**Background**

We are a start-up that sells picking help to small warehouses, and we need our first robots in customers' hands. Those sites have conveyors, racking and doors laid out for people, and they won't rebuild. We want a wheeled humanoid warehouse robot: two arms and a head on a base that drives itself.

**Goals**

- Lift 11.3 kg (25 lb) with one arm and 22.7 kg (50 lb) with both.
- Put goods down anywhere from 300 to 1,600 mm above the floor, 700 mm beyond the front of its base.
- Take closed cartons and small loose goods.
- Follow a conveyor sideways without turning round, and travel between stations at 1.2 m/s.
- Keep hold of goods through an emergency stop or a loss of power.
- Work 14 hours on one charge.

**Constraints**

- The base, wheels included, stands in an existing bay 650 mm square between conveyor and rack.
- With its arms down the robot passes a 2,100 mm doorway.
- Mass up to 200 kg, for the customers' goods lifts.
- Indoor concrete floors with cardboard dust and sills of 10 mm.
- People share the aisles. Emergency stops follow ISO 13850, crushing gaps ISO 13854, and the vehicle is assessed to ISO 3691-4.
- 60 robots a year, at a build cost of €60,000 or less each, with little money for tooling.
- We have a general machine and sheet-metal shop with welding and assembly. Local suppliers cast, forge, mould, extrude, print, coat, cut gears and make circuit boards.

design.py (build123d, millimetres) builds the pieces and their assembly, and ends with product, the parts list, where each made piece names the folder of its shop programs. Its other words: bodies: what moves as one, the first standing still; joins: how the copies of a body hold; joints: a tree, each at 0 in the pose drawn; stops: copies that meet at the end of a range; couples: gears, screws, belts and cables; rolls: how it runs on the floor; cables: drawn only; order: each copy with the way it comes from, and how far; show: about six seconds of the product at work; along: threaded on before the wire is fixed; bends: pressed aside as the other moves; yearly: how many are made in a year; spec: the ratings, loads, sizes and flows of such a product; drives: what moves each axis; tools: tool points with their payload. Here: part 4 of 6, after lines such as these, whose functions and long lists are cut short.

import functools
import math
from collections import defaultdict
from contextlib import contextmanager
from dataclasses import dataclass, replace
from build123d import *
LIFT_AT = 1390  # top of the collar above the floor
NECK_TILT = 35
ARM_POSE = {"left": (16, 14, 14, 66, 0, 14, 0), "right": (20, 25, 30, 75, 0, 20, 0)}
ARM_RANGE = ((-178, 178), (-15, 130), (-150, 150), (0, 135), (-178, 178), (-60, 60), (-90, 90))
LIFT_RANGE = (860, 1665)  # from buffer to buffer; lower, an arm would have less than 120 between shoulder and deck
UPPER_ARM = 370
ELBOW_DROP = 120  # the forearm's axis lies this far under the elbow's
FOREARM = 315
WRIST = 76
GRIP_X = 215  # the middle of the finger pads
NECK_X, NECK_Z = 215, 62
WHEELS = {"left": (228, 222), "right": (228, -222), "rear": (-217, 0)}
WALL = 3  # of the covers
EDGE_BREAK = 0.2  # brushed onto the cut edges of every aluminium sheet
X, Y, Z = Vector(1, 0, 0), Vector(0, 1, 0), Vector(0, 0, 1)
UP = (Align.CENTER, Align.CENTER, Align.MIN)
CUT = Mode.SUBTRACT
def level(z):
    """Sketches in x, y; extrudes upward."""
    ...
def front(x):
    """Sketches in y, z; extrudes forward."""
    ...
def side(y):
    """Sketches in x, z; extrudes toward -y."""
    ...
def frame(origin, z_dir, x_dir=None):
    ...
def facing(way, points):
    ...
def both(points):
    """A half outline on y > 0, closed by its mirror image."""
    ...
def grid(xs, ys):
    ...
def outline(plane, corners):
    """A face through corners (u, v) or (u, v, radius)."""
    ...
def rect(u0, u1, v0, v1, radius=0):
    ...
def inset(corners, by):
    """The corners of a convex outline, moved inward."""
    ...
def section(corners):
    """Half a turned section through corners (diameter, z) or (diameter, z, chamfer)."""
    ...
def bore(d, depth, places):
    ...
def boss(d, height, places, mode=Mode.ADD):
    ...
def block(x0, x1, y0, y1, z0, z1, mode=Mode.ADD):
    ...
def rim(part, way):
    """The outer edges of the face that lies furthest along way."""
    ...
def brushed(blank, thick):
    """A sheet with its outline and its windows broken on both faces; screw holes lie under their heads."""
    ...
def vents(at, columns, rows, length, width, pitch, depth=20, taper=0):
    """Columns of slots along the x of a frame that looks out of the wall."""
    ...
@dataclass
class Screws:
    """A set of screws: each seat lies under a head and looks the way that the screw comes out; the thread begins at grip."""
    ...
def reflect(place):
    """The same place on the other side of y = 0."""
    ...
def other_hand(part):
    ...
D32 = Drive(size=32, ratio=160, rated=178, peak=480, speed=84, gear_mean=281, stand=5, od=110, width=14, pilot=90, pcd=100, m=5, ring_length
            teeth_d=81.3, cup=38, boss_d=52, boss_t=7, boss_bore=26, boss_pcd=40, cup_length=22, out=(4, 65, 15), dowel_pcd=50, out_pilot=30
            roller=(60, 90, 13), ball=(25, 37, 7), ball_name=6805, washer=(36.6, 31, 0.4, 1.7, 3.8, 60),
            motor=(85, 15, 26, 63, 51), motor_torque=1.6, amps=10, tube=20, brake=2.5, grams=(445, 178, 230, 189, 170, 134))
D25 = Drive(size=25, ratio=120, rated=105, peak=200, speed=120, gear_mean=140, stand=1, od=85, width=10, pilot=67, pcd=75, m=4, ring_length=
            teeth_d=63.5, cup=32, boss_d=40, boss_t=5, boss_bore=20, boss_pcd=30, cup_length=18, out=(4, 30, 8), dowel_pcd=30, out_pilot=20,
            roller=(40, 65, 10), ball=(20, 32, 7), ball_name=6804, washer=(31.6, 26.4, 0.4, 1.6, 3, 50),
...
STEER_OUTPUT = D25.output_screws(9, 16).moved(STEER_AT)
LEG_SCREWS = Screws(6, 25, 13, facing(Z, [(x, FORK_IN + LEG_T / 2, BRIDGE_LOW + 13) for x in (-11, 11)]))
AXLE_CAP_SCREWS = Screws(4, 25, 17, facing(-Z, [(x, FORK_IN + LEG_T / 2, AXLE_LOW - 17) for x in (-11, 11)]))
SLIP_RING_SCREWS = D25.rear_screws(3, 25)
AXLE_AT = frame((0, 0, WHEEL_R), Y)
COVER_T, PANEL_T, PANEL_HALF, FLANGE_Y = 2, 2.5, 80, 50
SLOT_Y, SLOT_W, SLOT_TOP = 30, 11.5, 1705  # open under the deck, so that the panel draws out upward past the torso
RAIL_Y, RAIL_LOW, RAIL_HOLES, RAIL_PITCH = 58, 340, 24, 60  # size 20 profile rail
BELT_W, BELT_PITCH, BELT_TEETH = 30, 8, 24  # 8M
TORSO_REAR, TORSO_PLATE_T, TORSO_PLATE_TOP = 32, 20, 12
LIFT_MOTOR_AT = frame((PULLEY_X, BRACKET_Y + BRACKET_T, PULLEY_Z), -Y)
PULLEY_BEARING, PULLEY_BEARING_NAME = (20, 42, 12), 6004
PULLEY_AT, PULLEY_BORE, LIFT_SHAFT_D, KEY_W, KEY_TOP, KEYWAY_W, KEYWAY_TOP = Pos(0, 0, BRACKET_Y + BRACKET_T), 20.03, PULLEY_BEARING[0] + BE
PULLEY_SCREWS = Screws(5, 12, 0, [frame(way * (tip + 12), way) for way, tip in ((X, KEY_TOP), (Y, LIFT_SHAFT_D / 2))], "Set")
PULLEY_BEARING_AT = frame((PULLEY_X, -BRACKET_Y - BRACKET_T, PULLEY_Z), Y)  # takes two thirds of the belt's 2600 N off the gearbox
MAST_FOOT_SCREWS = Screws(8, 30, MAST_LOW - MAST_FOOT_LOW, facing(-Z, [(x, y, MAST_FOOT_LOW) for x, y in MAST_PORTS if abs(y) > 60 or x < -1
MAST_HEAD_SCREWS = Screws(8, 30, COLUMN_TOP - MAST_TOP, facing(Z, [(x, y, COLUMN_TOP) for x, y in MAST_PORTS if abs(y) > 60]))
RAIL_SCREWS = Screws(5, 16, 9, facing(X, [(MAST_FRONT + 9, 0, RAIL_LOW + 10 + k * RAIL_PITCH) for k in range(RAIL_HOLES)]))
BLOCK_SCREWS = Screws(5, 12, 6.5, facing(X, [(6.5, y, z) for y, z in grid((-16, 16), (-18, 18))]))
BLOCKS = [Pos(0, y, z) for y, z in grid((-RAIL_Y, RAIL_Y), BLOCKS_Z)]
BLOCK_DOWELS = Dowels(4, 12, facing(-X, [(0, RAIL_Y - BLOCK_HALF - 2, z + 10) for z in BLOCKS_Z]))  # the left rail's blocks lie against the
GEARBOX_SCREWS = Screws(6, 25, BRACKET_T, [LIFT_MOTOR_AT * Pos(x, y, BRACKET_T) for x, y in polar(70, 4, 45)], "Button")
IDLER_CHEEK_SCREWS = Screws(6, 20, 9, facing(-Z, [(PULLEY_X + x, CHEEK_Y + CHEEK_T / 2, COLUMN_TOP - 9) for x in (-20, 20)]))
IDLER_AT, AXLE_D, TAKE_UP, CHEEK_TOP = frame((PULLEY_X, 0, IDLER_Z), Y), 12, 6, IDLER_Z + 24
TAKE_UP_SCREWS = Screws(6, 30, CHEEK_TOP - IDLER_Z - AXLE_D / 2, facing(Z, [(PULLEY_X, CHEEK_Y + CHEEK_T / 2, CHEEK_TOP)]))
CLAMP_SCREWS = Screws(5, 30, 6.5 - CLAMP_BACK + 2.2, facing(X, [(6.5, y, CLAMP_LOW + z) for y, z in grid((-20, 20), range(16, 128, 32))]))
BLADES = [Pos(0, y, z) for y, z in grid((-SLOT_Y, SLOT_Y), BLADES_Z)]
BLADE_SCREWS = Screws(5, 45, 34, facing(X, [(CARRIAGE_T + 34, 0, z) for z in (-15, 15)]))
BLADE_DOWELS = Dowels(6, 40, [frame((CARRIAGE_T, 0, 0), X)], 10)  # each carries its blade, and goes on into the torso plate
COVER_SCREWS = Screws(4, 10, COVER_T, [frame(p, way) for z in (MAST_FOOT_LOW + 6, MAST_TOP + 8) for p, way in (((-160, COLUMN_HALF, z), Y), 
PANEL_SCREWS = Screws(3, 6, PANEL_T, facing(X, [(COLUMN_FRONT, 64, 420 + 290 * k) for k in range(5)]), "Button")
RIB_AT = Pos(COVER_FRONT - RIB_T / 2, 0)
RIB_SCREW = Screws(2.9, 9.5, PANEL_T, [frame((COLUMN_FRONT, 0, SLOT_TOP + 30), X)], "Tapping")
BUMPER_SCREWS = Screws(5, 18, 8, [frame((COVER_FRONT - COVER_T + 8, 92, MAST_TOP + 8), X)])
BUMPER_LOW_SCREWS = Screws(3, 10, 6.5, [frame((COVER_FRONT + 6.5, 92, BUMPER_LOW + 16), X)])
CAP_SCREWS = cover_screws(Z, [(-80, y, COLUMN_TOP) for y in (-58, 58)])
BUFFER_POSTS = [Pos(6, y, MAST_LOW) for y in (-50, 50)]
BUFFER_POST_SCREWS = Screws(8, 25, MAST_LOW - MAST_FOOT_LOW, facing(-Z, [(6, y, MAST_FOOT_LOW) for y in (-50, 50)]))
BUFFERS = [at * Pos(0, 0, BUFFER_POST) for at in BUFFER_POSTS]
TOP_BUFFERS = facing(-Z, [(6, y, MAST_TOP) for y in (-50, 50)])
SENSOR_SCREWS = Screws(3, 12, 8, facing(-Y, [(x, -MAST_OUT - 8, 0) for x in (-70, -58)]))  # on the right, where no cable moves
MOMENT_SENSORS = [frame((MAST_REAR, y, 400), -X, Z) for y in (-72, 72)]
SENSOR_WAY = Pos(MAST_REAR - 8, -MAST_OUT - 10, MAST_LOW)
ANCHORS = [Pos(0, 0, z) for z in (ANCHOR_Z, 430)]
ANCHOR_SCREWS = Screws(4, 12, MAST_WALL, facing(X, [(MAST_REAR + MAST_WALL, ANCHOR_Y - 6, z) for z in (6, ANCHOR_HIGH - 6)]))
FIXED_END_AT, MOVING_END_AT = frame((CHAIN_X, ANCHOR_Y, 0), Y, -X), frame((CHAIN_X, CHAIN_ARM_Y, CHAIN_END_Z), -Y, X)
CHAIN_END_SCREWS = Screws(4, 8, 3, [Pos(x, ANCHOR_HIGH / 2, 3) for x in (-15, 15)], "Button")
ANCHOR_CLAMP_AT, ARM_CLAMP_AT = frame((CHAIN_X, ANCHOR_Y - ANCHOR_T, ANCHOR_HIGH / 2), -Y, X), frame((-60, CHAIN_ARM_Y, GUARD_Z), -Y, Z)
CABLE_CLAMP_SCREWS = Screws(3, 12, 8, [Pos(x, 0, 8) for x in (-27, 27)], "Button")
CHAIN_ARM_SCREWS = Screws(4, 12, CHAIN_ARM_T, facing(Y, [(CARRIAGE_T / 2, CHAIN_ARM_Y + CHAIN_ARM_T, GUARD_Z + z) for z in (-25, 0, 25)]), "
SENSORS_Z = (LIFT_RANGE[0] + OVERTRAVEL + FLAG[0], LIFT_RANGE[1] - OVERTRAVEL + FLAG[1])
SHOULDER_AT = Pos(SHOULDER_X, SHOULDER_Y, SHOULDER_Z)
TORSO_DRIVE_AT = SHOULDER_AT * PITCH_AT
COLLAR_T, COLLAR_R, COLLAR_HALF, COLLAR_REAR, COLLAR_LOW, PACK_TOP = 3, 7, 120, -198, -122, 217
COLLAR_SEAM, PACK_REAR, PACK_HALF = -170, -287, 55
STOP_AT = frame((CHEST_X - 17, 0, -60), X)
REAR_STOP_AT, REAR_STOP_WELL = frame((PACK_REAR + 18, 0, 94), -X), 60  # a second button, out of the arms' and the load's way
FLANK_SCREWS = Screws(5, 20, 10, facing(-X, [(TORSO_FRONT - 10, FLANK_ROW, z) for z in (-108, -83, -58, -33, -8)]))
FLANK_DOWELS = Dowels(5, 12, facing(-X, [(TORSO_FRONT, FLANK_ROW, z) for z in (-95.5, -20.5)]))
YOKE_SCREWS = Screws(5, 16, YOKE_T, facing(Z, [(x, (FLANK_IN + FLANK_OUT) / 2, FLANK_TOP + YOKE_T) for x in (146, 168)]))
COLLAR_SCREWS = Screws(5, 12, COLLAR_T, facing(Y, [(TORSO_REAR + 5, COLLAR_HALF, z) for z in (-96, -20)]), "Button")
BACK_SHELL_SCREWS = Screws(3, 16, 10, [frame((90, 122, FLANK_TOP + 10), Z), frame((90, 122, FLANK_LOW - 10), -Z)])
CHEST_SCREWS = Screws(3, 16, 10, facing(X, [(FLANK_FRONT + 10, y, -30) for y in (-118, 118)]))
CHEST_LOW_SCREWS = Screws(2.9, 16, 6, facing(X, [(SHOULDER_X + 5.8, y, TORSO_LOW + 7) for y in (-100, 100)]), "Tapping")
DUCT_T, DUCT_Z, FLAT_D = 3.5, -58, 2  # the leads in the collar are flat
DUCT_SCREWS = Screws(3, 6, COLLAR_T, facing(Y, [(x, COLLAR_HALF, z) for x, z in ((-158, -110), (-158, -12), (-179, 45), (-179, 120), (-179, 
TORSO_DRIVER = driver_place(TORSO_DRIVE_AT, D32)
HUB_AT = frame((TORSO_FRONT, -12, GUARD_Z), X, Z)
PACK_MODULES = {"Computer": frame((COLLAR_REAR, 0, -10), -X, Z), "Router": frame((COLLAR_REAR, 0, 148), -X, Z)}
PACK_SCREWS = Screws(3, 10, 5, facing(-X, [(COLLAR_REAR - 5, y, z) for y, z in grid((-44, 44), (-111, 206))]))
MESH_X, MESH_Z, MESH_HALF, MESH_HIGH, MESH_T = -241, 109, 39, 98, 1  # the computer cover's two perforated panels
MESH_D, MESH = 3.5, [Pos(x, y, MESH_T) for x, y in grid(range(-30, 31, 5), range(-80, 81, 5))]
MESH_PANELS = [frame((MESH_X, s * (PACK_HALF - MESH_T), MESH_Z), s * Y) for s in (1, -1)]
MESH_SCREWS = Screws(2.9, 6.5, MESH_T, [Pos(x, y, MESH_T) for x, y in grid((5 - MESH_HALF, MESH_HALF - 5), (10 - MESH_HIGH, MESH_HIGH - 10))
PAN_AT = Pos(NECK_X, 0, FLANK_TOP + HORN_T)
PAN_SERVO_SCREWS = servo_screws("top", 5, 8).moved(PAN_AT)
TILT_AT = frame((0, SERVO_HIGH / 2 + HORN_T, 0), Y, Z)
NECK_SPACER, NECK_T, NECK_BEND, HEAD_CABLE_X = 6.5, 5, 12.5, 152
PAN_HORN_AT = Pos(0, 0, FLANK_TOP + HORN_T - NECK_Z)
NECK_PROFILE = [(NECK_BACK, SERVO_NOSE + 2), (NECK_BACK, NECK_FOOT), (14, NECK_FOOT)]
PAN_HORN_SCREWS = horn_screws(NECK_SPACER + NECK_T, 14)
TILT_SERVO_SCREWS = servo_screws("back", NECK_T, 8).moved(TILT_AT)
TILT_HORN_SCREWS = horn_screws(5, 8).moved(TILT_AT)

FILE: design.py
def make_cable_duct_left():
    """Lies inside the collar: it covers the flat lead that runs along the strap, and stiffens the back's flange."""
    inner, rear, low, high = COLLAR_HALF - COLLAR_T, COLLAR_REAR + 12, DUCT_Z - 12, DUCT_Z + 12
    corners = [(rear, COLLAR_LOW + 4, 3), (-150, COLLAR_LOW + 4, 3), (-150, low, 6), (TORSO_REAR - 1, low, 3), (TORSO_REAR - 1, high, 3), (-150, high, 6), (-150, -4, 3),
               (COLLAR_SEAM - 2, -4, 6), (COLLAR_SEAM - 2, PACK_TOP - 14, 3), (rear, PACK_TOP - 14, 3)]
    with BuildPart() as duct:
        extrude(outline(side(inner), corners), DUCT_T)
        block(rear, TORSO_REAR, inner - FLAT_D - 0.3, inner, DUCT_Z - 7, DUCT_Z + 7, CUT)
        DUCT_SCREWS.tap(through=DUCT_T)
    return duct.part


def make_cable_duct_right():
    return other_hand(make_cable_duct_left())


def make_collar_back():
    """Carries the computer behind the column."""
    corners = both([(COLLAR_REAR, COLLAR_HALF, COLLAR_R), (0, COLLAR_HALF)])
    with BuildPart() as collar:
        extrude(outline(level(COLLAR_LOW), corners), PACK_TOP - COLLAR_LOW)
        extrude(outline(level(COLLAR_LOW), inset(corners, COLLAR_T)), PACK_TOP - COLLAR_LOW, mode=CUT)
        block(COLLAR_SEAM, 0, -130, 130, COLLAR_LOW, PACK_TOP, CUT)
        for name, at in PACK_MODULES.items():
            ear_screws(name).moved(at).clinch(COLLAR_T)
        PACK_SCREWS.clinch(COLLAR_T)
        extrude([outline(front(COLLAR_REAR), rect(*sorted((s * 45, s * 55)), DUCT_Z - 15, DUCT_Z + 15, 3)) for s in (1, -1)], COLLAR_T, mode=CUT)  # cable ways
        DUCT_SCREWS.clear()
        DUCT_SCREWS.mirrored().clear()
    return brushed(collar.part, COLLAR_T)


def pack_skin(wall):
    with BuildPart() as skin:
        extrude(outline(front(PACK_REAR + wall), inset(rect(-PACK_HALF, PACK_HALF, COLLAR_LOW, PACK_TOP, 7), wall)), COLLAR_REAR - PACK_REAR - wall)
        fillet(rim(skin, -X), 5 - wall)
        if wall:
            cover_bosses(PACK_SCREWS, 100)
            bore(8, 8, [seat for at in MESH_PANELS for seat in MESH_SCREWS.moved(at).seats])
        boss(REAR_STOP_WELL + 2 * wall, 30, [REAR_STOP_AT * Pos(0, 0, -wall)], CUT)
    return skin.part


def mesh_outline(at, wider, higher):
    return outline(Plane(at), rect(-MESH_HALF - wider, MESH_HALF + wider, -MESH_HIGH - higher, MESH_HIGH + higher, 3))


def make_mesh_panel():
    with BuildPart() as blank:
        extrude(mesh_outline(Location(), 0, 0), MESH_T)
        MESH_SCREWS.clear()
    with BuildPart() as hole:
        revolve(section([(0, 0), (MESH_D + 2 * EDGE_BREAK, 0), (MESH_D, -EDGE_BREAK), (MESH_D, -2 * MESH_T), (0, -2 * MESH_T)]), Axis.Z)
    with BuildPart() as panel:
        add(brushed(blank.part, MESH_T))
        with Locations(*MESH):
            add(hole.part, mode=CUT)
    return panel.part


def make_computer_cover():
    with BuildPart() as cover:
        add(pack_skin(0))
        add(pack_skin(WALL), mode=CUT)
        PACK_SCREWS.clear(100)
        bore(BUTTON_HOLE, WALL, [REAR_STOP_AT])
        for at in MESH_PANELS:
            extrude(mesh_outline(at, 0.4, 0.4), MESH_T, mode=CUT)
            extrude(mesh_outline(at, -7, -16), -WALL, mode=CUT)
            MESH_SCREWS.moved(at).tap()
        vents(frame((-246, 0, COLLAR_LOW), -Z, X), 2, 7, 28, 4, 8, 8)  # inlet
    return cover.part


# ---------------------------------------------------------------- neck and head, about the neck's pivot
NECK_R, NECK_TOP, HEAD_Z, FACE_X, FACE_T, VISOR_T, EYE_Y = 42, 68, 117, 80, 12, 2, 44
HEAD_ROWS = [(-60, 47, 20, 0), (-55, 66, 32, 3), (-44, 79, 41, 6), (-26, 86, 46, 9), (0, 89, 47, 10), (20, 90, 47, 9), (40, 90, 46, 7), (60, 89.5, 45, 4), (FACE_X, 88, 43, 0)]  # x, half width, half height, crown
EAR_AT = frame((-16, 86, HEAD_Z + 6), Y)
HEAD_SCREWS = Screws(2.9, 9.5, 3, facing(-Z, [(x, y, NECK_TOP - 3) for x, y in grid((-22, 22), (-14, 12))]), "Tapping")
FACE_SCREWS = Screws(2.9, 16, 6, facing(X, [(FACE_X + 6, y, HEAD_Z + z) for y, z in ((-71, 0), (71, 0), (0, 24))]), "Tapping")
CAMERA_SCREWS = Screws(3, 10, 6, facing(X, [(FACE_X + 6, y, HEAD_Z) for y in (-16, 16)]))


def make_neck_bracket():
    with BuildPart() as bracket:
        folded(front(-SERVO_HALF - 2), NECK_PROFILE, 2 * SERVO_HALF + 4, NECK_T, NECK_BEND)
        PAN_HORN_SCREWS.moved(PAN_HORN_AT).clear()
        TILT_SERVO_SCREWS.clear()
    return brushed(bracket.part, NECK_T)


def make_neck_spacer():
    with BuildPart() as spacer:
        revolve(section([(6, NECK_SPACER), (HORN_D, NECK_SPACER, 0.3), (HORN_D, 0, 0.3), (6, 0)]), Axis.Z)
        PAN_HORN_SCREWS.clear()
    return spacer.part


def make_neck_sleeve():
    horn = TILT_AT.position.Y
    with BuildPart() as sleeve:
        revolve(outline(Plane.XZ, [(0, -NECK_R), (NECK_R, -NECK_R, NECK_R - 0.5), (NECK_R, NECK_TOP), (0, NECK_TOP)]), Axis.Z)
        with BuildPart(mode=CUT):
            Cylinder(NECK_R - WALL, NECK_TOP - WALL, align=UP)
            block(-50, 50, -50, horn, 0, NECK_TOP, Mode.INTERSECT)
        block(-50, 50, -31, horn, -50, 6, CUT)  # swings over the servo
        TILT_HORN_SCREWS.clear(20)
        HEAD_SCREWS.clear()
    return sleeve.part


def head_section(x, half, high, crown):
    low, top, chin, brow = HEAD_Z - high, HEAD_Z + high + crown, 0.86 * high, 0.86 * high + 1.7 * crown
    return outline(front(x), [(-half, low, chin), (half, low, chin), (half, top, brow), (-half, top, brow)])


def make_head_shell():
    with BuildPart() as room:
        loft([head_section(x + WALL * (1 - k / 3 if k < 3 else 0), half - WALL, high - WALL, crown) for k, (x, half, high, crown) in enumerate(HEAD_ROWS)])
        boss(2 * NECK_R - 6, 11, [Pos(0, 0, NECK_TOP)], CUT)
        boss(38, 14, [at * Pos(0, 0, -6) for at in (EAR_AT, reflect(EAR_AT))], CUT)
        for y0, y1, z0, z1 in ((66, 105, -6, 6), (-105, -66, -6, 6), (-6, 6, 19, 55)):  # lugs for the face
            block(FACE_X - 14, FACE_X, y0, y1, HEAD_Z + z0, HEAD_Z + z1, CUT)
    with BuildPart() as shell:
        loft([head_section(*row) for row in HEAD_ROWS])
        boss(2 * NECK_R, 8, [Pos(0, 0, NECK_TOP)])
        add(room.part, mode=CUT)
        for at in (EAR_AT, reflect(EAR_AT)):
            bore(18.1, 14, [at])
            boss(30.4, 8, [at], CUT)
        bore(12, 14, [frame((-62, 0, HEAD_Z - 8), -X)])
        HEAD_SCREWS.tap()
        FACE_SCREWS.tap()
    return shell.part


def visor_outline(gap):
    half = [(79 + gap, 31 + gap, 30), (79 + gap, -32 - gap, 30), (22, -32 - gap, 28)]
    return [(y, HEAD_Z + z, r) for y, z, r in (*half, (0, -15 - gap, 14), *((-y, z, r) for y, z, r in reversed(half)))]


def make_face():
    with BuildPart() as face:
        extrude(head_section(*HEAD_ROWS[-1]), FACE_T)
        fillet(rim(face, X), 6)
        extrude(outline(front(FACE_X + FACE_T - VISOR_T), visor_outline(0.3)), VISOR_T, mode=CUT)
        boss(31, FACE_T, [frame((FACE_X, y, HEAD_Z), X) for y in (-EYE_Y, EYE_Y)], CUT)
        FACE_SCREWS.clear(5)
        CAMERA_SCREWS.clear(5)
    return face.part


def make_visor():
    with BuildPart() as visor:
        extrude(outline(front(FACE_X + FACE_T - VISOR_T), visor_outline(0)), VISOR_T)
        boss(31, FACE_T, [frame((FACE_X, y, HEAD_Z), X) for y in (-EYE_Y, EYE_Y)], CUT)
    return visor.part


def make_stereo_camera():
    with BuildPart() as camera:
        extrude(outline(front(FACE_X - 28), rect(-64, 64, HEAD_Z - 17, HEAD_Z + 17, 8)), 28)
        for y in (-EYE_Y, EYE_Y):
            with Locations(frame((FACE_X, y, HEAD_Z), X)):
                add(turned(section([(0, 0), (30, 0), (30, FACE_T), (24, FACE_T), (16, FACE_T - 3), (0, FACE_T - 1.5)])))
        CAMERA_SCREWS.tap(through=6)
    return camera.part


def make_ear_ring():
    return turned(section([(18.1, 0), (30, 0), (30, 6, 2), (18.1, 6)]))


def make_side_camera():
    return turned(section([(0, 9), (10, 8), (18, 5), (18, -22), (0, -22)]))


# ---------------------------------------------------------------- putting it together
PLACES, BODIES = defaultdict(list), defaultdict(list, frame=[])
JOINS, JOINTS, COUPLES, MOTORS, TOOLS, STOPS, CABLES, FLOWS, ORDER, BRUSHED = ([] for _ in range(10))
BENCH = [ORDER]
HANDS = {"left": 1, "right": -1}
FLIP = Rot(180, 0, 0)


def xyz(vector):
    return [round(c, 5) for c in vector]


@dataclass
class Link:
    """A body and its frame; hand = -1 mirrors every place that is given in it."""

    body: str
    at: Location
    hand: int = 1

    def place(self, local):
        return self.at * (local if self.hand > 0 else reflect(local))

    def point(self, local):
        return xyz(self.place(Pos(*local)).position)

    def way(self, local):
        return xyz(self.place(Pos(*Vector(local).normalized())).position - self.at.position)

    def on(self, local, body=None):
        """The frame of a unit that is the same on both sides."""
        return Link(body or self.body, self.place(local))

    def twin(self, piece):
        return f"{piece} {'left' if self.hand > 0 else 'right'}"

    def put(self, piece, *places):
        copies = []
        for place in places or [Location()]:
            PLACES[piece].append(self.place(place))
            copies.append(f"{piece}-{len(PLACES[piece])}")
        BODIES[self.body] += copies
        return copies

    def step(self, copies, way=None, travel=0):
        """way is a direction, or a list of moves from the place outward."""
        if isinstance(way, list):
            BENCH[-1].append({"put": copies, "path": [xyz(Vector(self.way(move)) * Vector(move).length) for move in way]})
        else:
            BENCH[-1].append({"put": copies, "from": self.way(way), "travel": travel} if way else {"put": copies})
        return copies

    def fit(self, piece, way=None, travel=0, *places):
        return self.step(self.put(piece, *places), way, travel)[0]

    def fasten(self, *sets, sunk=0):
        for screws in sets:
            ways = defaultdict(list)
            for seat in screws.seats:
                ways[tuple(round(c, 6) for c in Plane(seat).z_dir)].append(seat)
            for way, seats in ways.items():
                self.step(self.put(screws.name, *seats), way, screws.length + 10 + sunk)

    def press(self, piece, into, way, travel, places):
        for copy in self.step(self.put(piece, *places), way, travel):
            join(copy, into, "press")

    def pin(self, dowels, into):
        self.press(dowels.name, into, Plane(dowels.seats[0]).z_dir, dowels.length + 10, [seat * Pos(0, 0, -dowels.depth) for seat in dowels.seats])

    def clinch(self, screws, sheet, into):
        self.press(f"Clinch nut M{screws.m}", into, -Plane(screws.seats[0]).z_dir, 8, [at * FLIP for at in screws.at(screws.grip + sheet)])

    @contextmanager
    def aside(self, name, way, travel=0):
        """What is fitted in this block is built aside and comes in as one."""
        BENCH.append([])
        yield
        steps = BENCH.pop()
        BENCH[-1].append({"group": name, "steps": steps})
        self.step([f"@{name}"], way, travel)

    def hinge(self, name, moves, axis, limits=None, at=(0, 0, 0)):
        JOINTS.append({"name": name, "type": "hinge", "on": self.body, "moves": moves, "at": self.point(at), "axis": axis, **({"range": limits} if limits else {})})

    def by(self, *points):
        """Corners on a cable's way."""
        return [(self.body, Vector(self.point(p))) for p in points]


def join(first, second, how):
    JOINS.append([first, second, how])


def fit_bearing(kind, size, case, shaft, low, way):
    return case.step(case.put(f"{kind} outer ring {size}", Pos(0, 0, low)) + shaft.put(f"{kind} inner ring {size}", Pos(0, 0, low)), way, 60)


def fit_board(link, place):
    unit = link.on(place)
    unit.fit("Thermal pad", Z, 20)
    unit.fit("Driver board", Z, 20)
    unit.fasten(DRIVER_SCREWS)
    return unit


def fit_module(link, name, place, travel=20):
    unit = link.on(place)
    unit.fit(name, Z, travel)
    unit.fasten(ear_screws(name))
    return unit


def fit_button(link, name, place, wall=WALL):
    button = link.on(place)
    button.fit(name, Z, 60)
    button.fit("Stop nut", -Z, 40, Pos(0, 0, WALL - wall))


def fit_cover(link, piece, screws, way):
    with link.aside(f"{link.body} cover", way, 150):
        cover = link.fit(piece)
        for lug in link.step(link.put("Cover lug", *(at * FLIP for at in screws.at(screws.grip))), -way, 20):
            join(lug, cover, "glue")
    link.fasten(screws)


def fit_drive(d, name, case, out, plate, axis, limits=None, liner=None):
    """Builds a drive onto the plate that is its seat. Behind its bearing the wide drive is a size 25, set back."""
    core = D25 if d.seat_pcd else d
    back, shaft_end = (link.on(Pos(0, 0, d.cup_top - core.cup_top)) for link in (case, out))
    rotor = Link(f"{name} rotor", back.at)
    own, sized = (lambda piece: f"{piece} {d.name}"), (lambda piece: f"{piece} {d.size}")
    outer, inner = fit_bearing("Roller", d.name, case, out, d.roller_low, -Z)
    out.fit(own("Inner shim"), Z, 20)
    hub = out.fit(own("Output hub"), Z, 40)
    join(case.fit(own("Lip seal"), Z, 20), plate, "press")
    join(outer, plate, "press")
    join(inner, hub, "press")
    out.pin(d.dowels, hub)
    out.pin(d.cup_dowels, hub)
    out.fit(own("Clamp ring"), -Z, 20)
    case.fit(own("Outer shim"), -Z, 20)
    case.fit("Bearing ring" if d.seat_pcd else own("Gear housing"), -Z, 50)
    cup = shaft_end.fit(sized("Flexspline"), -Z, 60)
    tube = shaft_end.fit(sized("Cable tube"), -Z, 60)
    out.fasten(d.cup_screws, sunk=100)
    join(shaft_end.fit(sized("Tube seal"), -Z, 90), tube, "press")
    join(out.fit(liner or own("Bore liner"), Z, 130), tube, "glue")
    if not d.seat_pcd:
        back.fit(sized("Circular spline"), -Z, 100)
    with case.aside(f"{name} motor", -Z, 100):
        housing = back.fit(sized("Motor housing"))
        first = fit_bearing("Ball", d.size, back, rotor, core.ball_lows[0], -Z)
        back.fit(sized("Retaining ring"), -Z, 40)
        stack, windings = back.step(back.put(sized("Stator stack")) + back.put(sized("Stator windings")), -Z, 50)
        with case.aside(f"{name} rotor", -Z, 80):
            shaft = rotor.fit(sized("Rotor shaft"))
            magnets = rotor.fit(sized("Magnet rotor"), -Z, 50)
        second = fit_bearing("Ball", d.size, back, rotor, core.ball_lows[1], -Z)
        with case.aside(f"{name} end cap", -Z, 40):
            back.fit(sized("End cap"))
            back.fit(sized("Wave washer"), Z, 20, Pos(0, 0, core.cap_low + 1))
        wave = rotor.fit(sized("Wave generator"), Z, 30)
        back.step(back.put(sized("Brake body")) + rotor.put(sized("Brake disc")), -Z, 30)
        join(rotor.fit(sized("Motor encoder ring"), -Z, 20), shaft, "press")
        if d.seat_pcd:
            back.fit(sized("Circular spline"), Z, 30)
            case.fit(own("Gear housing"), Z, 30)
            case.fasten(d.ring_screws)
    case.fasten(d.seat_screws)
    join(shaft_end.fit(sized("Output encoder ring"), -Z, 20), tube, "press")
    back.fit(sized("Encoder reader"), -Z, 20)
    for part, seat in ((first[0], housing), (first[1], shaft), (second[1], shaft)):
        join(part, seat, "press")
    join(stack, housing, "glue")
    join(magnets, shaft, "glue")
    join(wave, shaft, "glue")
    case.hinge(name, out.body, axis, limits)
    case.hinge(rotor.body, rotor.body, axis)
    COUPLES.append({"follows": rotor.body, "drive": name, "ratio": -d.ratio, "between": [wave, cup], "unit": True})
    MOTORS.append({"joint": name, "by": [stack, magnets], "rated": d.rated, "peak": d.peak, "speed": d.speed, "brake": True})


def fit_servo(link, place, output, way, horn_turn=0):
    case, horn = link.on(place), Link(output, link.place(place) * Rot(0, 0, horn_turn))
    return link.step(case.put("Servo case") + horn.put("Servo horn"), way, 70), horn


SERVO = {"rated": 3, "peak": 9, "speed": 240}  # N m and degrees a second


def build_hand(name, palm):
    side_of, thumb_body, fingers_body, pinion_body = palm.hand, f"{name} thumb", f"{name} fingers", f"{name} pinion"
    palm.fit(palm.twin("Hand plate"))
    with palm.aside(f"{name} finger servo", -Y, 40):
        mesh = (0.5 - (GEAR_TURN - side_of * FINGER_SHUT) * GEAR_TEETH / 360) * 360 / PINION_TEETH
        servo, horn = fit_servo(palm, HAND_SERVO_AT, pinion_body, None, mesh)
        pinion = horn.fit("Finger pinion", Z, 20)
        horn.fasten(PINION_SCREWS)
    palm.fasten(HAND_SERVO_SCREWS)
    bushes = lambda s: [Pos(KNUCKLE_X, y, s * PALM_IN) * Rot(90 - 90 * s, 0, 0) for y in (-KNUCKLE_Y, KNUCKLE_Y)]
    with palm.aside(f"{name} palm bottom", -Z, 40):
        plate = palm.fit("Palm bottom")
        for bush in palm.step(palm.put("Knuckle bush", *bushes(-1)), Z, 20):
            join(bush, plate, "press")
        post = palm.fit("Cup post", Z, 20)
        join(palm.fit("Vacuum pump", -X, 50), post, "glue")  # seals its nozzle
        FLOWS.append({"of": "air", "bar": -0.6, "in": palm.point((POST_FRONT + 10, 0, CUP_Z)), "out": palm.point((POST_REAR, 0, CUP_Z)), "bore": 1.5})
        palm.fasten(POST_SCREWS, PUMP_SCREWS)
        palm.fit("Suction cup", X, 20, frame((POST_FRONT, 0, CUP_Z), X))
    gears = []
    for s, body in ((1, thumb_body), (-1, fingers_body)):
        knuckle = Link(body, palm.place(KNUCKLES_AT[s]), s * side_of)
        jaw, gear = Link(body, knuckle.at * Rot(90 - 90 * knuckle.hand, 0, 0)), Link(body, knuckle.at * Rot(0, 0, GEAR_TURN))
        with knuckle.aside(body, Z, 100):
            join(knuckle.fit(knuckle.twin("Knuckle")), knuckle.fit("Knuckle pin", Z, 90, Pos(0, 0, -PIN_LENGTH / 2)), "press")
            gears.append(gear.fit("Finger gear", Z, 30))
            knuckle.fasten(GEAR_SCREWS)
            under = Pos(0, 2 * KNUCKLE_R + FINGER_T, 0) * FLIP
            blades = jaw.step(jaw.put("Thumb") if s > 0 else jaw.put("Finger", Location(), under), Y, 20)
            jaw.fasten(FINGER_SCREWS)
            pads = jaw.step(jaw.put("Finger pad", Location(), Pos(0, 2 * KNUCKLE_R - PAD_THICK, 0) * FLIP), -Y, 30)
            join(pads[0], blades[0], "glue")
            join(pads[1], blades[-1], "glue")
            if s < 0:
                for pad, blade in zip(jaw.step(jaw.put("Back pad", Location(), Pos(0, 2 * (KNUCKLE_R + FINGER_T) + BACK_PAD_T, 0) * FLIP), Y, 20), blades):
                    join(pad, blade, "glue")
    with palm.aside(f"{name} palm top", Z, 20):
        plate = palm.fit("Palm top")
        for bush in palm.step(palm.put("Knuckle bush", *bushes(1)), -Z, 20):
            join(bush, plate, "press")
    palm.fasten(PALM_SCREWS)
    palm.fit(palm.twin("Hand cover"), -Y, 100)
    palm.fasten(HAND_COVER_SCREWS)
    palm.fit(palm.twin("Hand cap"), Y, 20)
    palm.fasten(HAND_CAP_SCREWS)
    axis = palm.way(Z * side_of)
    palm.hinge(f"{name} grip", thumb_body, axis, [0, FINGER_OPEN], (KNUCKLE_X, KNUCKLE_Y, 0))
    palm.hinge(fingers_body, fingers_body, axis, [-FINGER_OPEN, 0], (KNUCKLE_X, -KNUCKLE_Y, 0))
    palm.hinge(pinion_body, pinion_body, axis, None, HAND_SERVO_AT.position)
    step_down = GEAR_TEETH / PINION_TEETH
    COUPLES.append({"follows": fingers_body, "drive": f"{name} grip", "ratio": -1, "between": gears[::-1]})
    COUPLES.append({"follows": pinion_body, "drive": f"{name} grip", "ratio": -step_down, "between": [pinion, gears[0]]})
    MOTORS.append({"joint": f"{name} grip", "by": servo, "rated": round(0.9 * step_down * SERVO["rated"], 1), "peak": round(0.9 * step_down * SERVO["peak"], 1), "speed": round(SERVO["speed"] / step_down)})
    TOOLS.append({"on": plate, "at": palm.point((GRIP_X, 0, 0)), "payload_kg": 11.3})


ARM_LINKS = ("shoulder bracket", "shoulder", "upper arm", "elbow link", "forearm", "wrist", "hand")
ARM_JOINTS = ("shoulder pitch", "shoulder roll", "arm twist", "elbow", "forearm twist", "wrist yaw", "wrist pitch")
ARM_AXES = (-Y, X, -Z, -Y, X, Z, -Y)
ARM_HUBS = (PITCH_AT, ROLL_AT, TWIST_AT, Pos(0, 0, UPPER_ARM) * ELBOW_AT, ROOT_AT, BRIDGE_AT, HAND_AT)


def arm_links(name):
    q, at, links = ARM_POSE[name], Pos(0, 0, LIFT_AT), []
    moves = (SHOULDER_AT * Rot(0, -q[0], 0), Rot(q[1], 0, 0), Rot(0, 0, -q[2]), Pos(0, 0, -UPPER_ARM) * Rot(0, 90 - q[3], 0), Pos(0, 0, -ELBOW_DROP) * Rot(q[4], 0, 0),
             Pos(FOREARM, 0, 0) * Rot(0, 0, q[5]), Pos(WRIST, 0, 0) * Rot(0, -q[6], 0))
    for link, move in zip(ARM_LINKS, moves):
        at = at * (move if HANDS[name] > 0 else reflect(move))
        links.append(Link(f"{name} {link}", at, HANDS[name]))
    return links


def arm_drive(name, k, d, link, place, plate):
    moved = arm_links(name)[k]
    limits = [end - ARM_POSE[name][k] for end in ARM_RANGE[k]]
    case = link.on(place)
    fit_drive(d, f"{name} {ARM_JOINTS[k]}", case, moved.on(ARM_HUBS[k]), plate, moved.way(ARM_AXES[k] * moved.hand), limits)
    case.fasten(d.cap_screws)
    return case


def build_arm(name):
    bracket, shoulder, upper, elbow, forearm, wrist, palm = arm_links(name)
    turned_over, turned_round = Rot(90 - 90 * bracket.hand, 0, 0), Rot(0, 0, 90 - 90 * bracket.hand)
    drives, boards = [], []
    bracket.pin(BAR_DOWELS, bracket.fit("Shoulder bar", Y, 30, turned_over))
    bracket.fasten(PITCH_OUTPUT)
    with bracket.aside(f"{name} arm", [(-12, 0, 0), (0, 200, 0)]):
        drives.append(arm_drive(name, 1, D32, bracket, ROLL_AT, bracket.fit(bracket.twin("Roll plate"))))
        boards.append(fit_board(bracket, ROLL_DRIVER))
        shoulder.pin(SHOULDER_WALL_DOWELS, shoulder.fit("Shoulder wall", X, 30))
        shoulder.fasten(ROLL_OUTPUT)
        with shoulder.aside(f"{name} twist drive", -Z, 120):
            drives.append(arm_drive(name, 2, D25_WIDE, shoulder, TWIST_AT, shoulder.fit("Twist plate")))
            boards.append(fit_board(shoulder, TWIST_DRIVER))
        shoulder.fasten(SHOULDER_WALL_SCREWS, SHOULDER_HEEL_SCREWS)
        fit_cover(shoulder, "Shoulder cover", SHOULDER_COVER_SCREWS, Z)
        upper.pin(ARM_HEAD_DOWELS, upper.fit("Upper arm head", -Z, 30, turned_round))
        upper.fasten(TWIST_OUTPUT)
        with upper.aside(f"{name} elbow drive", -Y, 130):
            drives.append(arm_drive(name, 3, D25, upper, ELBOW_AT, upper.fit("Upper arm plate", None, 0, turned_round)))
            boards.append(fit_board(upper, ELBOW_DRIVER))
        upper.fasten(ARM_HEAD_SCREWS, ARM_HEEL_SCREWS)
        upper.fit("Upper arm cover", Y, 130, turned_round)
        upper.fasten(ARM_COVER_SCREWS, sunk=110)
        elbow.pin(RISER_DOWELS, elbow.fit(elbow.twin("Elbow riser"), -Y, 30))
        elbow.fasten(ELBOW_OUTPUT)
        with elbow.aside(f"{name} forearm drive", X, 150):
            drives.append(arm_drive(name, 4, D20, elbow, FOREARM_AT, elbow.fit(elbow.twin("Elbow plate"))))
            boards.append(fit_board(elbow, FOREARM_DRIVER))
        elbow.fasten(RISER_SCREWS)
        elbow.fit(elbow.twin("Elbow lip"), Z, 70)
        elbow.fasten(LIP_SCREWS, sunk=50)
        fit_cover(elbow, elbow.twin("Elbow cover"), ELBOW_COVER_SCREWS, -X)
        elbow.fasten(ELBOW_WELL_SCREWS, sunk=110)
        forearm.pin(ROOT_DOWELS, forearm.fit(forearm.twin("Forearm root"), X, 30))
        forearm.fasten(FOREARM_OUTPUT)
        with forearm.aside(f"{name} forearm frame", [(0, -8, 0), (60, 0, 0)]):
            forearm.fit(forearm.twin("Forearm plate"))
            boards += [fit_board(forearm, at) for at in WRIST_DRIVERS]
            with forearm.aside(f"{name} yaw drive", Y, 100):
                shelf = forearm.fit(forearm.twin("Wrist shelf"))
                forearm.pin(SHELF_DOWELS, shelf)
                drives.append(arm_drive(name, 5, D20, forearm, YAW_AT, shelf))
                forearm.fit(forearm.twin("Wrist shroud"), -Z, 90)
                forearm.fasten(SHROUD_SCREWS)
            forearm.fasten(SHELF_SCREWS)
        forearm.fasten(ROOT_SCREWS, ROOT_HEEL_SCREWS)
        wrist.fit(wrist.twin("Wrist bridge"), Z, 30)
        wrist.fasten(YAW_OUTPUT)
        with wrist.aside(f"{name} pitch drive", X, 80):
            cheek = wrist.fit(wrist.twin("Wrist cheek"))
            drives.append(arm_drive(name, 6, D20, wrist, WRIST_AT, cheek))
            wrist.fit(wrist.twin("Wrist cover"), -Y, 110)
        wrist.pin(CHEEK_DOWELS, cheek)
        wrist.fasten(CHEEK_SCREWS, WRIST_COVER_SCREWS)
        forearm.fit(forearm.twin("Forearm cover"), Y, 110)
        forearm.fasten(FOREARM_COVER_SCREWS, sunk=100)
        forearm.fasten(FOREARM_EAR_SCREWS)
        with palm.aside(f"{name} hand", Y, 110):
            build_hand(name, palm)
        palm.fasten(WRIST_OUTPUT)
    bracket.fasten(BAR_SCREWS)
    bracket.fit(bracket.twin("Roll cover"), -X, 130)
    bracket.fasten(ROLL_COVER_SCREWS, sunk=110)
    return drives, boards


BASE = Link("frame", Location())
BASE_SIDES = [Link("frame", Location(), hand) for hand in HANDS.values()]
TORSO = Link("torso", Pos(0, 0, LIFT_AT))
TORSO_SIDES = {name: Link("torso", TORSO.at, hand) for name, hand in HANDS.items()}
NECK = TORSO.on(Pos(NECK_X, 0, NECK_Z), "neck")
HEAD = NECK.on(Rot(0, NECK_TILT, 0), "head")
TYRES = []


def build_wheel_module(name):
    seat = BASE.on(Pos(*WHEELS[name]) * Rot(0, 0, STEER_TURN[name]))
    fork, wheel = (BASE.on(Pos(*WHEELS[name]) * Rot(0, 0, STEER_ANGLE), f"{name} {body}") for body in ("fork", "wheel"))
    round_about = (Location(), Rot(0, 0, 180))
    with seat.aside(f"{name} wheel module", -Z, 140):
        case, out = seat.on(STEER_AT), fork.on(STEER_AT)
        fit_drive(D25, f"{name} steering", case, out, seat.fit("Steering seat"), [0, 0, 1], liner="Steering liner")
        join(case.step(case.put("Slip ring case") + out.put("Slip ring rotor"), -Z, 30)[1], f"Cable tube 25-{len(PLACES['Cable tube 25'])}", "glue")
        case.fasten(SLIP_RING_SCREWS)
        with fork.aside(f"{name} fork", -Z, 30):
            fork.fit("Fork bridge")
            fork.fit("Fork leg", -Z, 30, *round_about)
            fork.fasten(LEG_SCREWS, LEG_SCREWS.mirrored())
        fork.fasten(STEER_OUTPUT)
        with fork.aside(f"{name} wheel", -Z, 100):
            motor = fork.step(fork.put("Hub motor stator") + wheel.put("Hub motor rotor", AXLE_AT) + wheel.put("Tyre", AXLE_AT))
        fork.fit("Axle cap", -Z, 60, *round_about)
        fork.fasten(AXLE_CAP_SCREWS, AXLE_CAP_SCREWS.mirrored())
    seat.fasten(SEAT_SCREWS)
    fork.hinge(wheel.body, wheel.body, fork.way(Y), None, AXLE_AT.position)
    MOTORS.append({"joint": wheel.body, "by": motor[:2], "rated": 15, "peak": 40, "speed": 1040, "brake": True})
    TYRES.append([wheel.body, motor[2]])
    return case, fork

def build_chassis():
    BASE.fit("Floor plate")
    for x, y in CASTORS:
        castor = BASE.on(Pos(x, y, FLOOR_LOW))
        castor.fit("Castor", -Z, 20)
        castor.fasten(CASTOR_SCREWS)
    scanners = [fit_module(BASE, "Safety scanner", at, 50) for at in SCANNERS]
    BASE.fit("Battery rail", Z, 20, *BATTERY_RAILS)
    BASE.fasten(*map(BATTERY_RAIL_SCREWS.moved, BATTERY_RAILS))
    stop, clamp = (BASE.on(at) for at in BATTERY_CLAMPS)
    stop.fit("Battery clamp", Z, 20)
    stop.fasten(BATTERY_CLAMP_SCREWS)
    BASE.fit("Base pillar", Z, 20, *(Pos(x, y, FLOOR_TOP) for x, y in LOW_PILLARS))
    BASE.fasten(PILLAR_LOW_SCREWS)
    with BASE.aside("chassis", Z, 220):
        BASE.press("Grommet", BASE.fit("Chassis plate"), Z, 20, SCANNER_WAYS)
        with BASE.aside("lift motor", Z, 20):
            BASE.fit("Lift bracket")
            motor, pulley = BASE.on(LIFT_MOTOR_AT), BASE.on(LIFT_MOTOR_AT, "lift pulley")
            servo = BASE.step(motor.put("Lift motor") + pulley.put("Lift motor shaft"), Y, 80)
            BASE.fasten(GEARBOX_SCREWS)
            pulley.fit("Drive pulley", Z, 60, PULLEY_AT)
            pulley.fasten(PULLEY_SCREWS.moved(PULLEY_AT), sunk=10)
            with BASE.aside("bearing plate", -Y, 30):
                plate = BASE.fit("Bearing plate")
                rings = fit_bearing("Ball", PULLEY_BEARING_NAME, BASE.on(PULLEY_BEARING_AT), BASE.on(PULLEY_BEARING_AT, pulley.body), 0, -Z)
            join(rings[0], plate, "press")
            join(rings[1], servo[1], "press")
        BASE.fasten(BRACKET_SCREWS, BRACKET_SCREWS.mirrored())
        BASE.fit("Mast pillar", Z, 110, *(Pos(x, y, CHASSIS_TOP) for x, y in MAST_PILLARS))
        BASE.fit("Deck post", Z, 110, *(Pos(x, y, CHASSIS_TOP) for x, y in DECK_POSTS))
        BASE.fasten(MAST_PILLAR_LOW_SCREWS, POST_LOW_SCREWS)
        modules = {name: build_wheel_module(name) for name in WHEELS}
        units = {name: fit_board(BASE, at) for name, at in BASE_DRIVERS.items()}
        units["power"] = power = BASE.on(POWER_AT)
        power.fit("Board spacer", Z, 20, *POWER_SCREWS.at(POWER_SCREWS.grip))
        power.fit("Power board", Z, 20)
        power.fasten(POWER_SCREWS)
        units["contactors"] = [fit_module(BASE, "Main contactor", at) for at in CONTACTORS]
        units |= {name: fit_module(BASE, name, at) for name, at in BASE_MODULES.items()}
    BASE.fasten(PILLAR_TOP_SCREWS)
    BASE.fit("Battery", -Y, 560, BATTERY_AT)
    clamp.fit("Battery clamp", Y, 60)
    clamp.fasten(BATTERY_CLAMP_SCREWS)
    BASE.hinge("lift pulley", "lift pulley", [0, 1, 0], None, (PULLEY_X, 0, PULLEY_Z))
    MOTORS.append({"joint": "lift", "by": servo, "rated": 1050, "peak": 3000, "speed": 600, "brake": True})
    return modules, {**units, "scanners": scanners}


def fit_cable_clamp(link, place):
    link.on(place).fit("Cable clamp", Z, 15)
    link.on(place).fasten(CABLE_CLAMP_SCREWS)


def fit_chain_end(link, place):
    link.on(place).fit("Chain end", Z, 15)
    link.on(place).fasten(CHAIN_END_SCREWS)


def build_column():
    opposite = Pos(2 * PULLEY_X, 0) * Rot(0, 0, 180)
    with BASE.aside("mast", Z, 40):
        mast = BASE.fit("Mast")
        for sensor in BASE.step(BASE.put("Moment sensor", *MOMENT_SENSORS), -X, 20):
            join(sensor, mast, "glue")
        BASE.press("Grommet", BASE.fit("Mast foot", -Z, 20), Z, 20, [SENSOR_WAY])
        BASE.fasten(MAST_FOOT_SCREWS)
        for anchor in map(BASE.on, ANCHORS):
            anchor.fit("Chain anchor", -X, 20)
            anchor.fasten(ANCHOR_SCREWS)
            fit_cable_clamp(anchor, ANCHOR_CLAMP_AT)
        fit_chain_end(BASE, ANCHORS[0] * FIXED_END_AT)
        for y in (-RAIL_Y, RAIL_Y):
            rail = BASE.on(Pos(0, y))
            rail.fit("Lift rail", X, 50)
            rail.fasten(RAIL_SCREWS)
        BASE.fit("Buffer post", Z, 20, *BUFFER_POSTS)  # after the rails, which come in from the front
        BASE.fasten(BUFFER_POST_SCREWS)
        BASE.fit("Lift buffer", Z, 20, *BUFFERS)
        TORSO.fit("Rail block", Z, 700, *BLOCKS)
        for z in SENSORS_Z:
            sensor = BASE.on(Pos(0, 0, z))
            sensor.fit("Limit sensor", -Y, 20)
            sensor.fasten(SENSOR_SCREWS)
        with BASE.aside("mast head", Z, 20):
            BASE.fit("Mast head")
            BASE.fit("Lift buffer", -Z, 20, *TOP_BUFFERS)
            with BASE.aside("idler", Z, 20):
                axle, idler = (BASE.on(IDLER_AT, body) for body in ("frame", "idler"))
                axle.fit("Idler axle")
                axle.step(axle.put("Idler sleeve") + idler.put("Idler pulley"), Z, 60)
                for place, screws, way in ((Location(), TAKE_UP_SCREWS, Y), (opposite, TAKE_UP_SCREWS.mirrored(), -Y)):
                    BASE.fit("Idler cheek", way, 20, place)
                    BASE.fasten(screws)
            BASE.fasten(IDLER_CHEEK_SCREWS, IDLER_CHEEK_SCREWS.mirrored())
        BASE.fasten(MAST_HEAD_SCREWS)
    for seats, way in ((MAST_PILLAR_TOP_SCREWS.seats[:2], -X), (MAST_PILLAR_TOP_SCREWS.seats[2:], X)):  # the mast and the buffer posts stand between the two pairs
        BASE.step(BASE.put(MAST_PILLAR_TOP_SCREWS.name, *seats), [Z * (MAST_PILLAR_TOP_SCREWS.length + 10), way * 400])
    with TORSO.aside("carriage", X, 60):
        carriage = TORSO.fit("Carriage")
        for dowels in (BLOCK_DOWELS, *map(BLADE_DOWELS.moved, BLADES)):
            TORSO.pin(dowels, carriage)
        TORSO.fit("Clamp block", -X, 20)
        TORSO.fit("Belt clamp", -X, 20)
        TORSO.fasten(CLAMP_SCREWS)
    TORSO.fasten(*(BLOCK_SCREWS.moved(at) for at in BLOCKS))
    with TORSO.aside("chain arm", Y, 40):
        TORSO.fit("Chain arm")
        fit_chain_end(TORSO, MOVING_END_AT)
        fit_cable_clamp(TORSO, ARM_CLAMP_AT)
    TORSO.fasten(CHAIN_ARM_SCREWS)
    ORDER.append({"put": BASE.put("Lift belt"), "in_place": "wound"})
    for half in BASE_SIDES:
        with half.aside(half.twin("column cover"), [(0, 0, 16), (0, 130, 0)]):
            cover = half.fit(half.twin("Column cover"))
            for screws in (PANEL_SCREWS, BUMPER_LOW_SCREWS):
                half.clinch(screws, COVER_T, cover)
        half.fasten(COVER_SCREWS)
    with BASE.aside("column panel", X, 20):
        panel, rib = BASE.fit("Column panel"), BASE.fit("Panel rib", -X, 20, RIB_AT)
        join(panel, rib, "glue")
        BASE.fasten(RIB_SCREW)
        join(BASE.fit("Column strip", X, 20), rib, "glue")
        for half in BASE_SIDES:
            join(half.fit(half.twin("Slot brush"), -X, 20), panel, "glue")
    for half in BASE_SIDES:
        half.fasten(PANEL_SCREWS)
        half.fit(half.twin("Bumper"), X, 30)
        half.fasten(BUMPER_SCREWS, BUMPER_LOW_SCREWS)
    BASE.fit("Column cap", Z, 90)
    BASE.fasten(CAP_SCREWS, sunk=110)
    low, high = (end - LIFT_AT for end in LIFT_RANGE)
    JOINTS.append({"name": "lift", "type": "slide", "on": "frame", "moves": "torso", "at": TORSO.point((0, 0, 0)), "axis": [0, 0, 1], "range": [low, high],
                   "after": {f"{name} shoulder pitch": 90 - pose[0] for name, pose in ARM_POSE.items()}})  # the arms reach out to clear the base
    BASE.hinge("idler", "idler", [0, 1, 0], None, (PULLEY_X, 0, IDLER_Z))
    STOPS.extend([{"joint": "lift", "at": low, "between": ["Carriage-1", "Lift buffer-1"]}, {"joint": "lift", "at": high, "between": ["Carriage-1", "Lift buffer-3"]}])
    # The belt is an open length with both ends in the clamp, and 192 mm of it pass in a turn; it is drawn as a closed loop
    COUPLES.append({"follows": "lift pulley", "drive": "lift", "ratio": -360 / (BELT_TEETH * BELT_PITCH), "between": ["Drive pulley-1", "Belt clamp-1"], "belt": "Lift belt-1"})
    COUPLES.append({"follows": "idler", "drive": "lift pulley", "between": ["Idler pulley-1", "Drive pulley-1"], "belt": "Lift belt-1"})


def close_base():
    with BASE.aside("deck", X, 340):
        BASE.fit("Deck")
        opposite = Pos(sum(seat.position.X for seat in FOOT_SCREWS.seats), 0) * Rot(0, 0, 180)
        BASE.fit("Foot rail", Z, 20, Location(), ON_SLANT, opposite, reflect(ON_SLANT) * opposite)
        for half in BASE_SIDES:
            half.fasten(FOOT_RAIL_SCREWS, FOOT_RAIL_SCREWS.moved(ON_SLANT))
    BASE.fasten(POST_TOP_SCREWS)
    for half in BASE_SIDES:
        skirt, rear_skirt = (half.fit(half.twin(name), Z, 300) for name in ("Skirt", "Rear skirt"))
        for name, travel in (("Lower band", 300), ("Rear lower band", 300), ("Upper band", 40), ("Rear upper band", 40)):
            half.fit(half.twin(name), Z, travel)
        half.fasten(LOW_BAND_SCREWS, TOP_BAND_SCREWS)
        join(half.fit(half.twin("Corner panel"), X + Y, 130), skirt, "glue")
        join(half.fit("Rear panel", Plane(SLANT_WALL).z_dir, 20, SLANT_WALL * REAR_PANEL_AT), rear_skirt, "glue")
    join(BASE.fit("Deck rim", Z, 20), "Deck-1", "glue")
    with BASE.aside("foot cover", [(0, 0, 15), (-340, 0, 0)]):
        hood = BASE.fit("Foot hood")
        join(BASE.fit("Foot back", -Z, 30), hood, "weld")
        for half in BASE_SIDES:
            join(half.fit(half.twin("Foot front"), -Z, 30), hood, "weld")
            handle = half.on(HANDLE_AT * Rot(0, 0, 90 - 90 * half.hand))
            handle.step(handle.put("Handle") + handle.put("Handle grip"), Z, 20)
            handle.fasten(HANDLE_SCREWS)
            handle.fit("Handle nut", -Z, 15, *(at * FLIP for at in HANDLE_SCREWS.at(HANDLE_SCREWS.grip)))
        join(BASE.on(SWITCH_AT).fit("Power switch", Z, 30), "Foot front left-1", "snap")
        BASE.on(CHARGE_AT).fit("Charge socket", Z, 40)
        BASE.on(CHARGE_AT).fit("Socket nut", -Z, 30)
        for at in RELEASE_BUTTONS:
            fit_button(BASE, "Release button", at, FOOT_WALL)
    for half in BASE_SIDES:
        half.fasten(FOOT_SCREWS, FOOT_SCREWS.moved(ON_SLANT))


def build_head():
    with HEAD.aside("head", Z, 70):
        HEAD.fit("Neck sleeve")
        shell = HEAD.fit("Head shell", Z, 20)
        HEAD.fasten(HEAD_SCREWS, sunk=100)
        for at in (EAR_AT, reflect(EAR_AT)):
            ear = HEAD.on(at)
            join(ear.fit("Ear ring", Z, 20), shell, "glue")
            join(ear.fit("Side camera", Z, 40), shell, "glue")
        with HEAD.aside("face", X, 40):
            face = HEAD.fit("Face")
            HEAD.fit("Stereo camera", -X, 30)
            HEAD.fasten(CAMERA_SCREWS)
        HEAD.fasten(FACE_SCREWS)
        join(HEAD.fit("Visor", X, 20), face, "glue")
    HEAD.fasten(TILT_HORN_SCREWS)


def build_torso():
    TORSO.fit("Blade", X, 30, *BLADES)
    with TORSO.aside("torso plate", X, 30):
        plate = TORSO.fit("Torso plate")
        join(TORSO.fit("Slot guard", X, 40, Pos(0, SLOT_Y)), plate, "glue")
    TORSO.fasten(*(BLADE_SCREWS.moved(at) for at in BLADES))
    for piece in ("Blade", BLADE_SCREWS.name, BLADE_DOWELS.name, "Slot guard"):
        BRUSHED.extend([f"Slot brush {'left' if at.position.Y > 0 else 'right'}-1", f"{piece}-{k}"] for k, at in enumerate(PLACES[piece], 1))
    units = {"Torso hub": fit_module(TORSO, "Torso hub", HUB_AT)}
    for name, half in TORSO_SIDES.items():
        with half.aside(f"{name} flank", [(9, 0, 0), (0, 130, 0)]):
            flank = half.fit(half.twin("Torso flank"))
            half.pin(FLANK_DOWELS, flank)
            units[f"{name} drive"] = arm_drive(name, 0, D32, half, TORSO_DRIVE_AT, flank)
            units[f"{name} board"] = fit_board(half, TORSO_DRIVER)
        half.fasten(FLANK_SCREWS)
    with TORSO.aside("collar", -X, 260):
        back = TORSO.fit("Collar back")
        for screws in (PACK_SCREWS, *(ear_screws(name).moved(at) for name, at in PACK_MODULES.items())):
            TORSO.clinch(screws, COLLAR_T, back)
        for strap in TORSO.step(TORSO.put("Collar strap", Location(), Pos(0, COLLAR_T - 2 * COLLAR_HALF, 0)), X, 20):
            join(strap, back, "weld")
        for half in TORSO_SIDES.values():
            half.fit(half.twin("Cable duct"), -Y, 20)
            half.fasten(DUCT_SCREWS)
        units |= {name: fit_module(TORSO, name, at) for name, at in PACK_MODULES.items()}
        with TORSO.aside("computer cover", -X, 100):
            TORSO.fit("Computer cover")
            fit_button(TORSO, "Stop button", REAR_STOP_AT)
            for panel in map(TORSO.on, MESH_PANELS):
                panel.fit("Mesh panel", Z, 20)
                panel.fasten(MESH_SCREWS)
        TORSO.fasten(PACK_SCREWS, sunk=90)
    TORSO.fasten(COLLAR_SCREWS, COLLAR_SCREWS.mirrored())
    with TORSO.aside("yoke", Z, 60):
        TORSO.fit("Torso yoke")
        pan, _ = fit_servo(TORSO, PAN_AT, "neck", -Z)
        TORSO.fasten(PAN_SERVO_SCREWS)
        NECK.fit("Neck spacer", Z, 20, PAN_HORN_AT)
        NECK.fit("Neck bracket", Z, 20)
        NECK.fasten(PAN_HORN_SCREWS.moved(PAN_HORN_AT))
        tilt, _ = fit_servo(NECK, TILT_AT, "head", Y, NECK_TILT)
        NECK.fasten(TILT_SERVO_SCREWS)
    TORSO.fasten(YOKE_SCREWS, YOKE_SCREWS.mirrored())
    build_head()
    for half in TORSO_SIDES.values():
        half.fit(half.twin("Back shell"), Y, 150)
        half.fasten(BACK_SHELL_SCREWS, sunk=30)
    with TORSO.aside("chest", [(62, 0, 0), (80, 0, -80)]):
        TORSO.fit("Chest shell")
        fit_button(TORSO, "Stop button", STOP_AT)
    TORSO.fasten(CHEST_SCREWS, sunk=20)
    TORSO.fasten(CHEST_LOW_SCREWS, sunk=70)
    TORSO.hinge("neck pan", "neck", [0, 0, 1], [-90, 90], (NECK_X, 0, NECK_Z))
    JOINTS[-1]["after"] = {"neck tilt": -NECK_TILT}  # the head comes up before it turns far
    NECK.hinge("neck tilt", "head", [0, 1, 0], [-60 - NECK_TILT, 60 - NECK_TILT])
    MOTORS.extend([{"joint": "neck pan", "by": pan, **SERVO}, {"joint": "neck tilt", "by": tilt, **SERVO}])
    return units


WHEEL_MODULES, BASE_UNITS = build_chassis()
build_column()
close_base()
TORSO_UNITS = build_torso()
ARMS = {name: build_arm(name) for name in HANDS}


# ---------------------------------------------------------------- cables
PLUG_HIGH, BEND = BOARD_T + 9, 3.1


def cable(d, *corners):
    """Runs straight from corner to corner and rounds each to three diameters: its own, or those of the jacket that a corner names."""
    runs = [b[1] - a[1] for a, b in zip(corners, corners[1:])]
    ways = [run.normalized() for run in runs]
    through = [(*corners[0][:2], ways[0])]
    for (body, p, *jacket), before, after in zip(corners[1:], ways, ways[1:]):
        reach = BEND * max([d, *jacket]) * math.tan(math.radians(before.get_angle(after)) / 2)
        through += [(body, p - before * reach, before), (body, p + after * reach, after)][: 1 + (reach > 0.3)]
    through.append((*corners[-1][:2], ways[-1]))
    CABLES.append({"d": d, "finish": "black rubber", "through": [[body, xyz(p), xyz(way)] for body, p, way in through]})


def plug(board, socket, rise, sockets=DRIVER_SOCKETS):
    """Out of a board's socket, up to the first corner."""
    return board.by((*sockets[socket], PLUG_HIGH), (*sockets[socket], rise))


def terminal(module, name, end, rise, across=0):
    length, _, height = MODULES[name]
    return module.by((end * length / 4, across, height - 6), (end * length / 4, across, rise))


def above(d, depth):
    """The height over a seat plate's board of a depth in its drive."""
    return d.plate_low - PAD_T - depth


def motor_lead(d, case, straight=14):
    x, _, z = d.lead.position
    return case.by((x + straight, 0, z), (x, 0, z))


def brake_lead(d, case):
    return case.by((d.body_d / 2 + 12, 0, d.cap_low - 6), (d.body_d / 2, 0, d.cap_low - 6))


def sense_lead(d, case):
    return case.by((d.body_d / 2 + 10, 11, d.end - 2), (d.body_d / 2 - 3, 11, d.end - 2))


def wire_drive(d, case, board, lift=0):
    cable(4, *plug(board, "motor", above(d, d.lead.position.Z) - lift), *motor_lead(d, case))
    cable(2.5, *plug(board, "sense", above(d, d.end - 2) - lift), *sense_lead(d, case))
    cable(2, *plug(board, "brake", above(d, d.cap_low - 6) - lift), *brake_lead(d, case))


def through_bore(d, case, board):
    """From a board's outlet over the back of its drive, and into the bore."""
    back = d.end - (9 if d is D32 else 11.5)
    return [*plug(board, "out", above(d, back)), *case.by((0, 0, back), (0, 0, d.end + 20))]
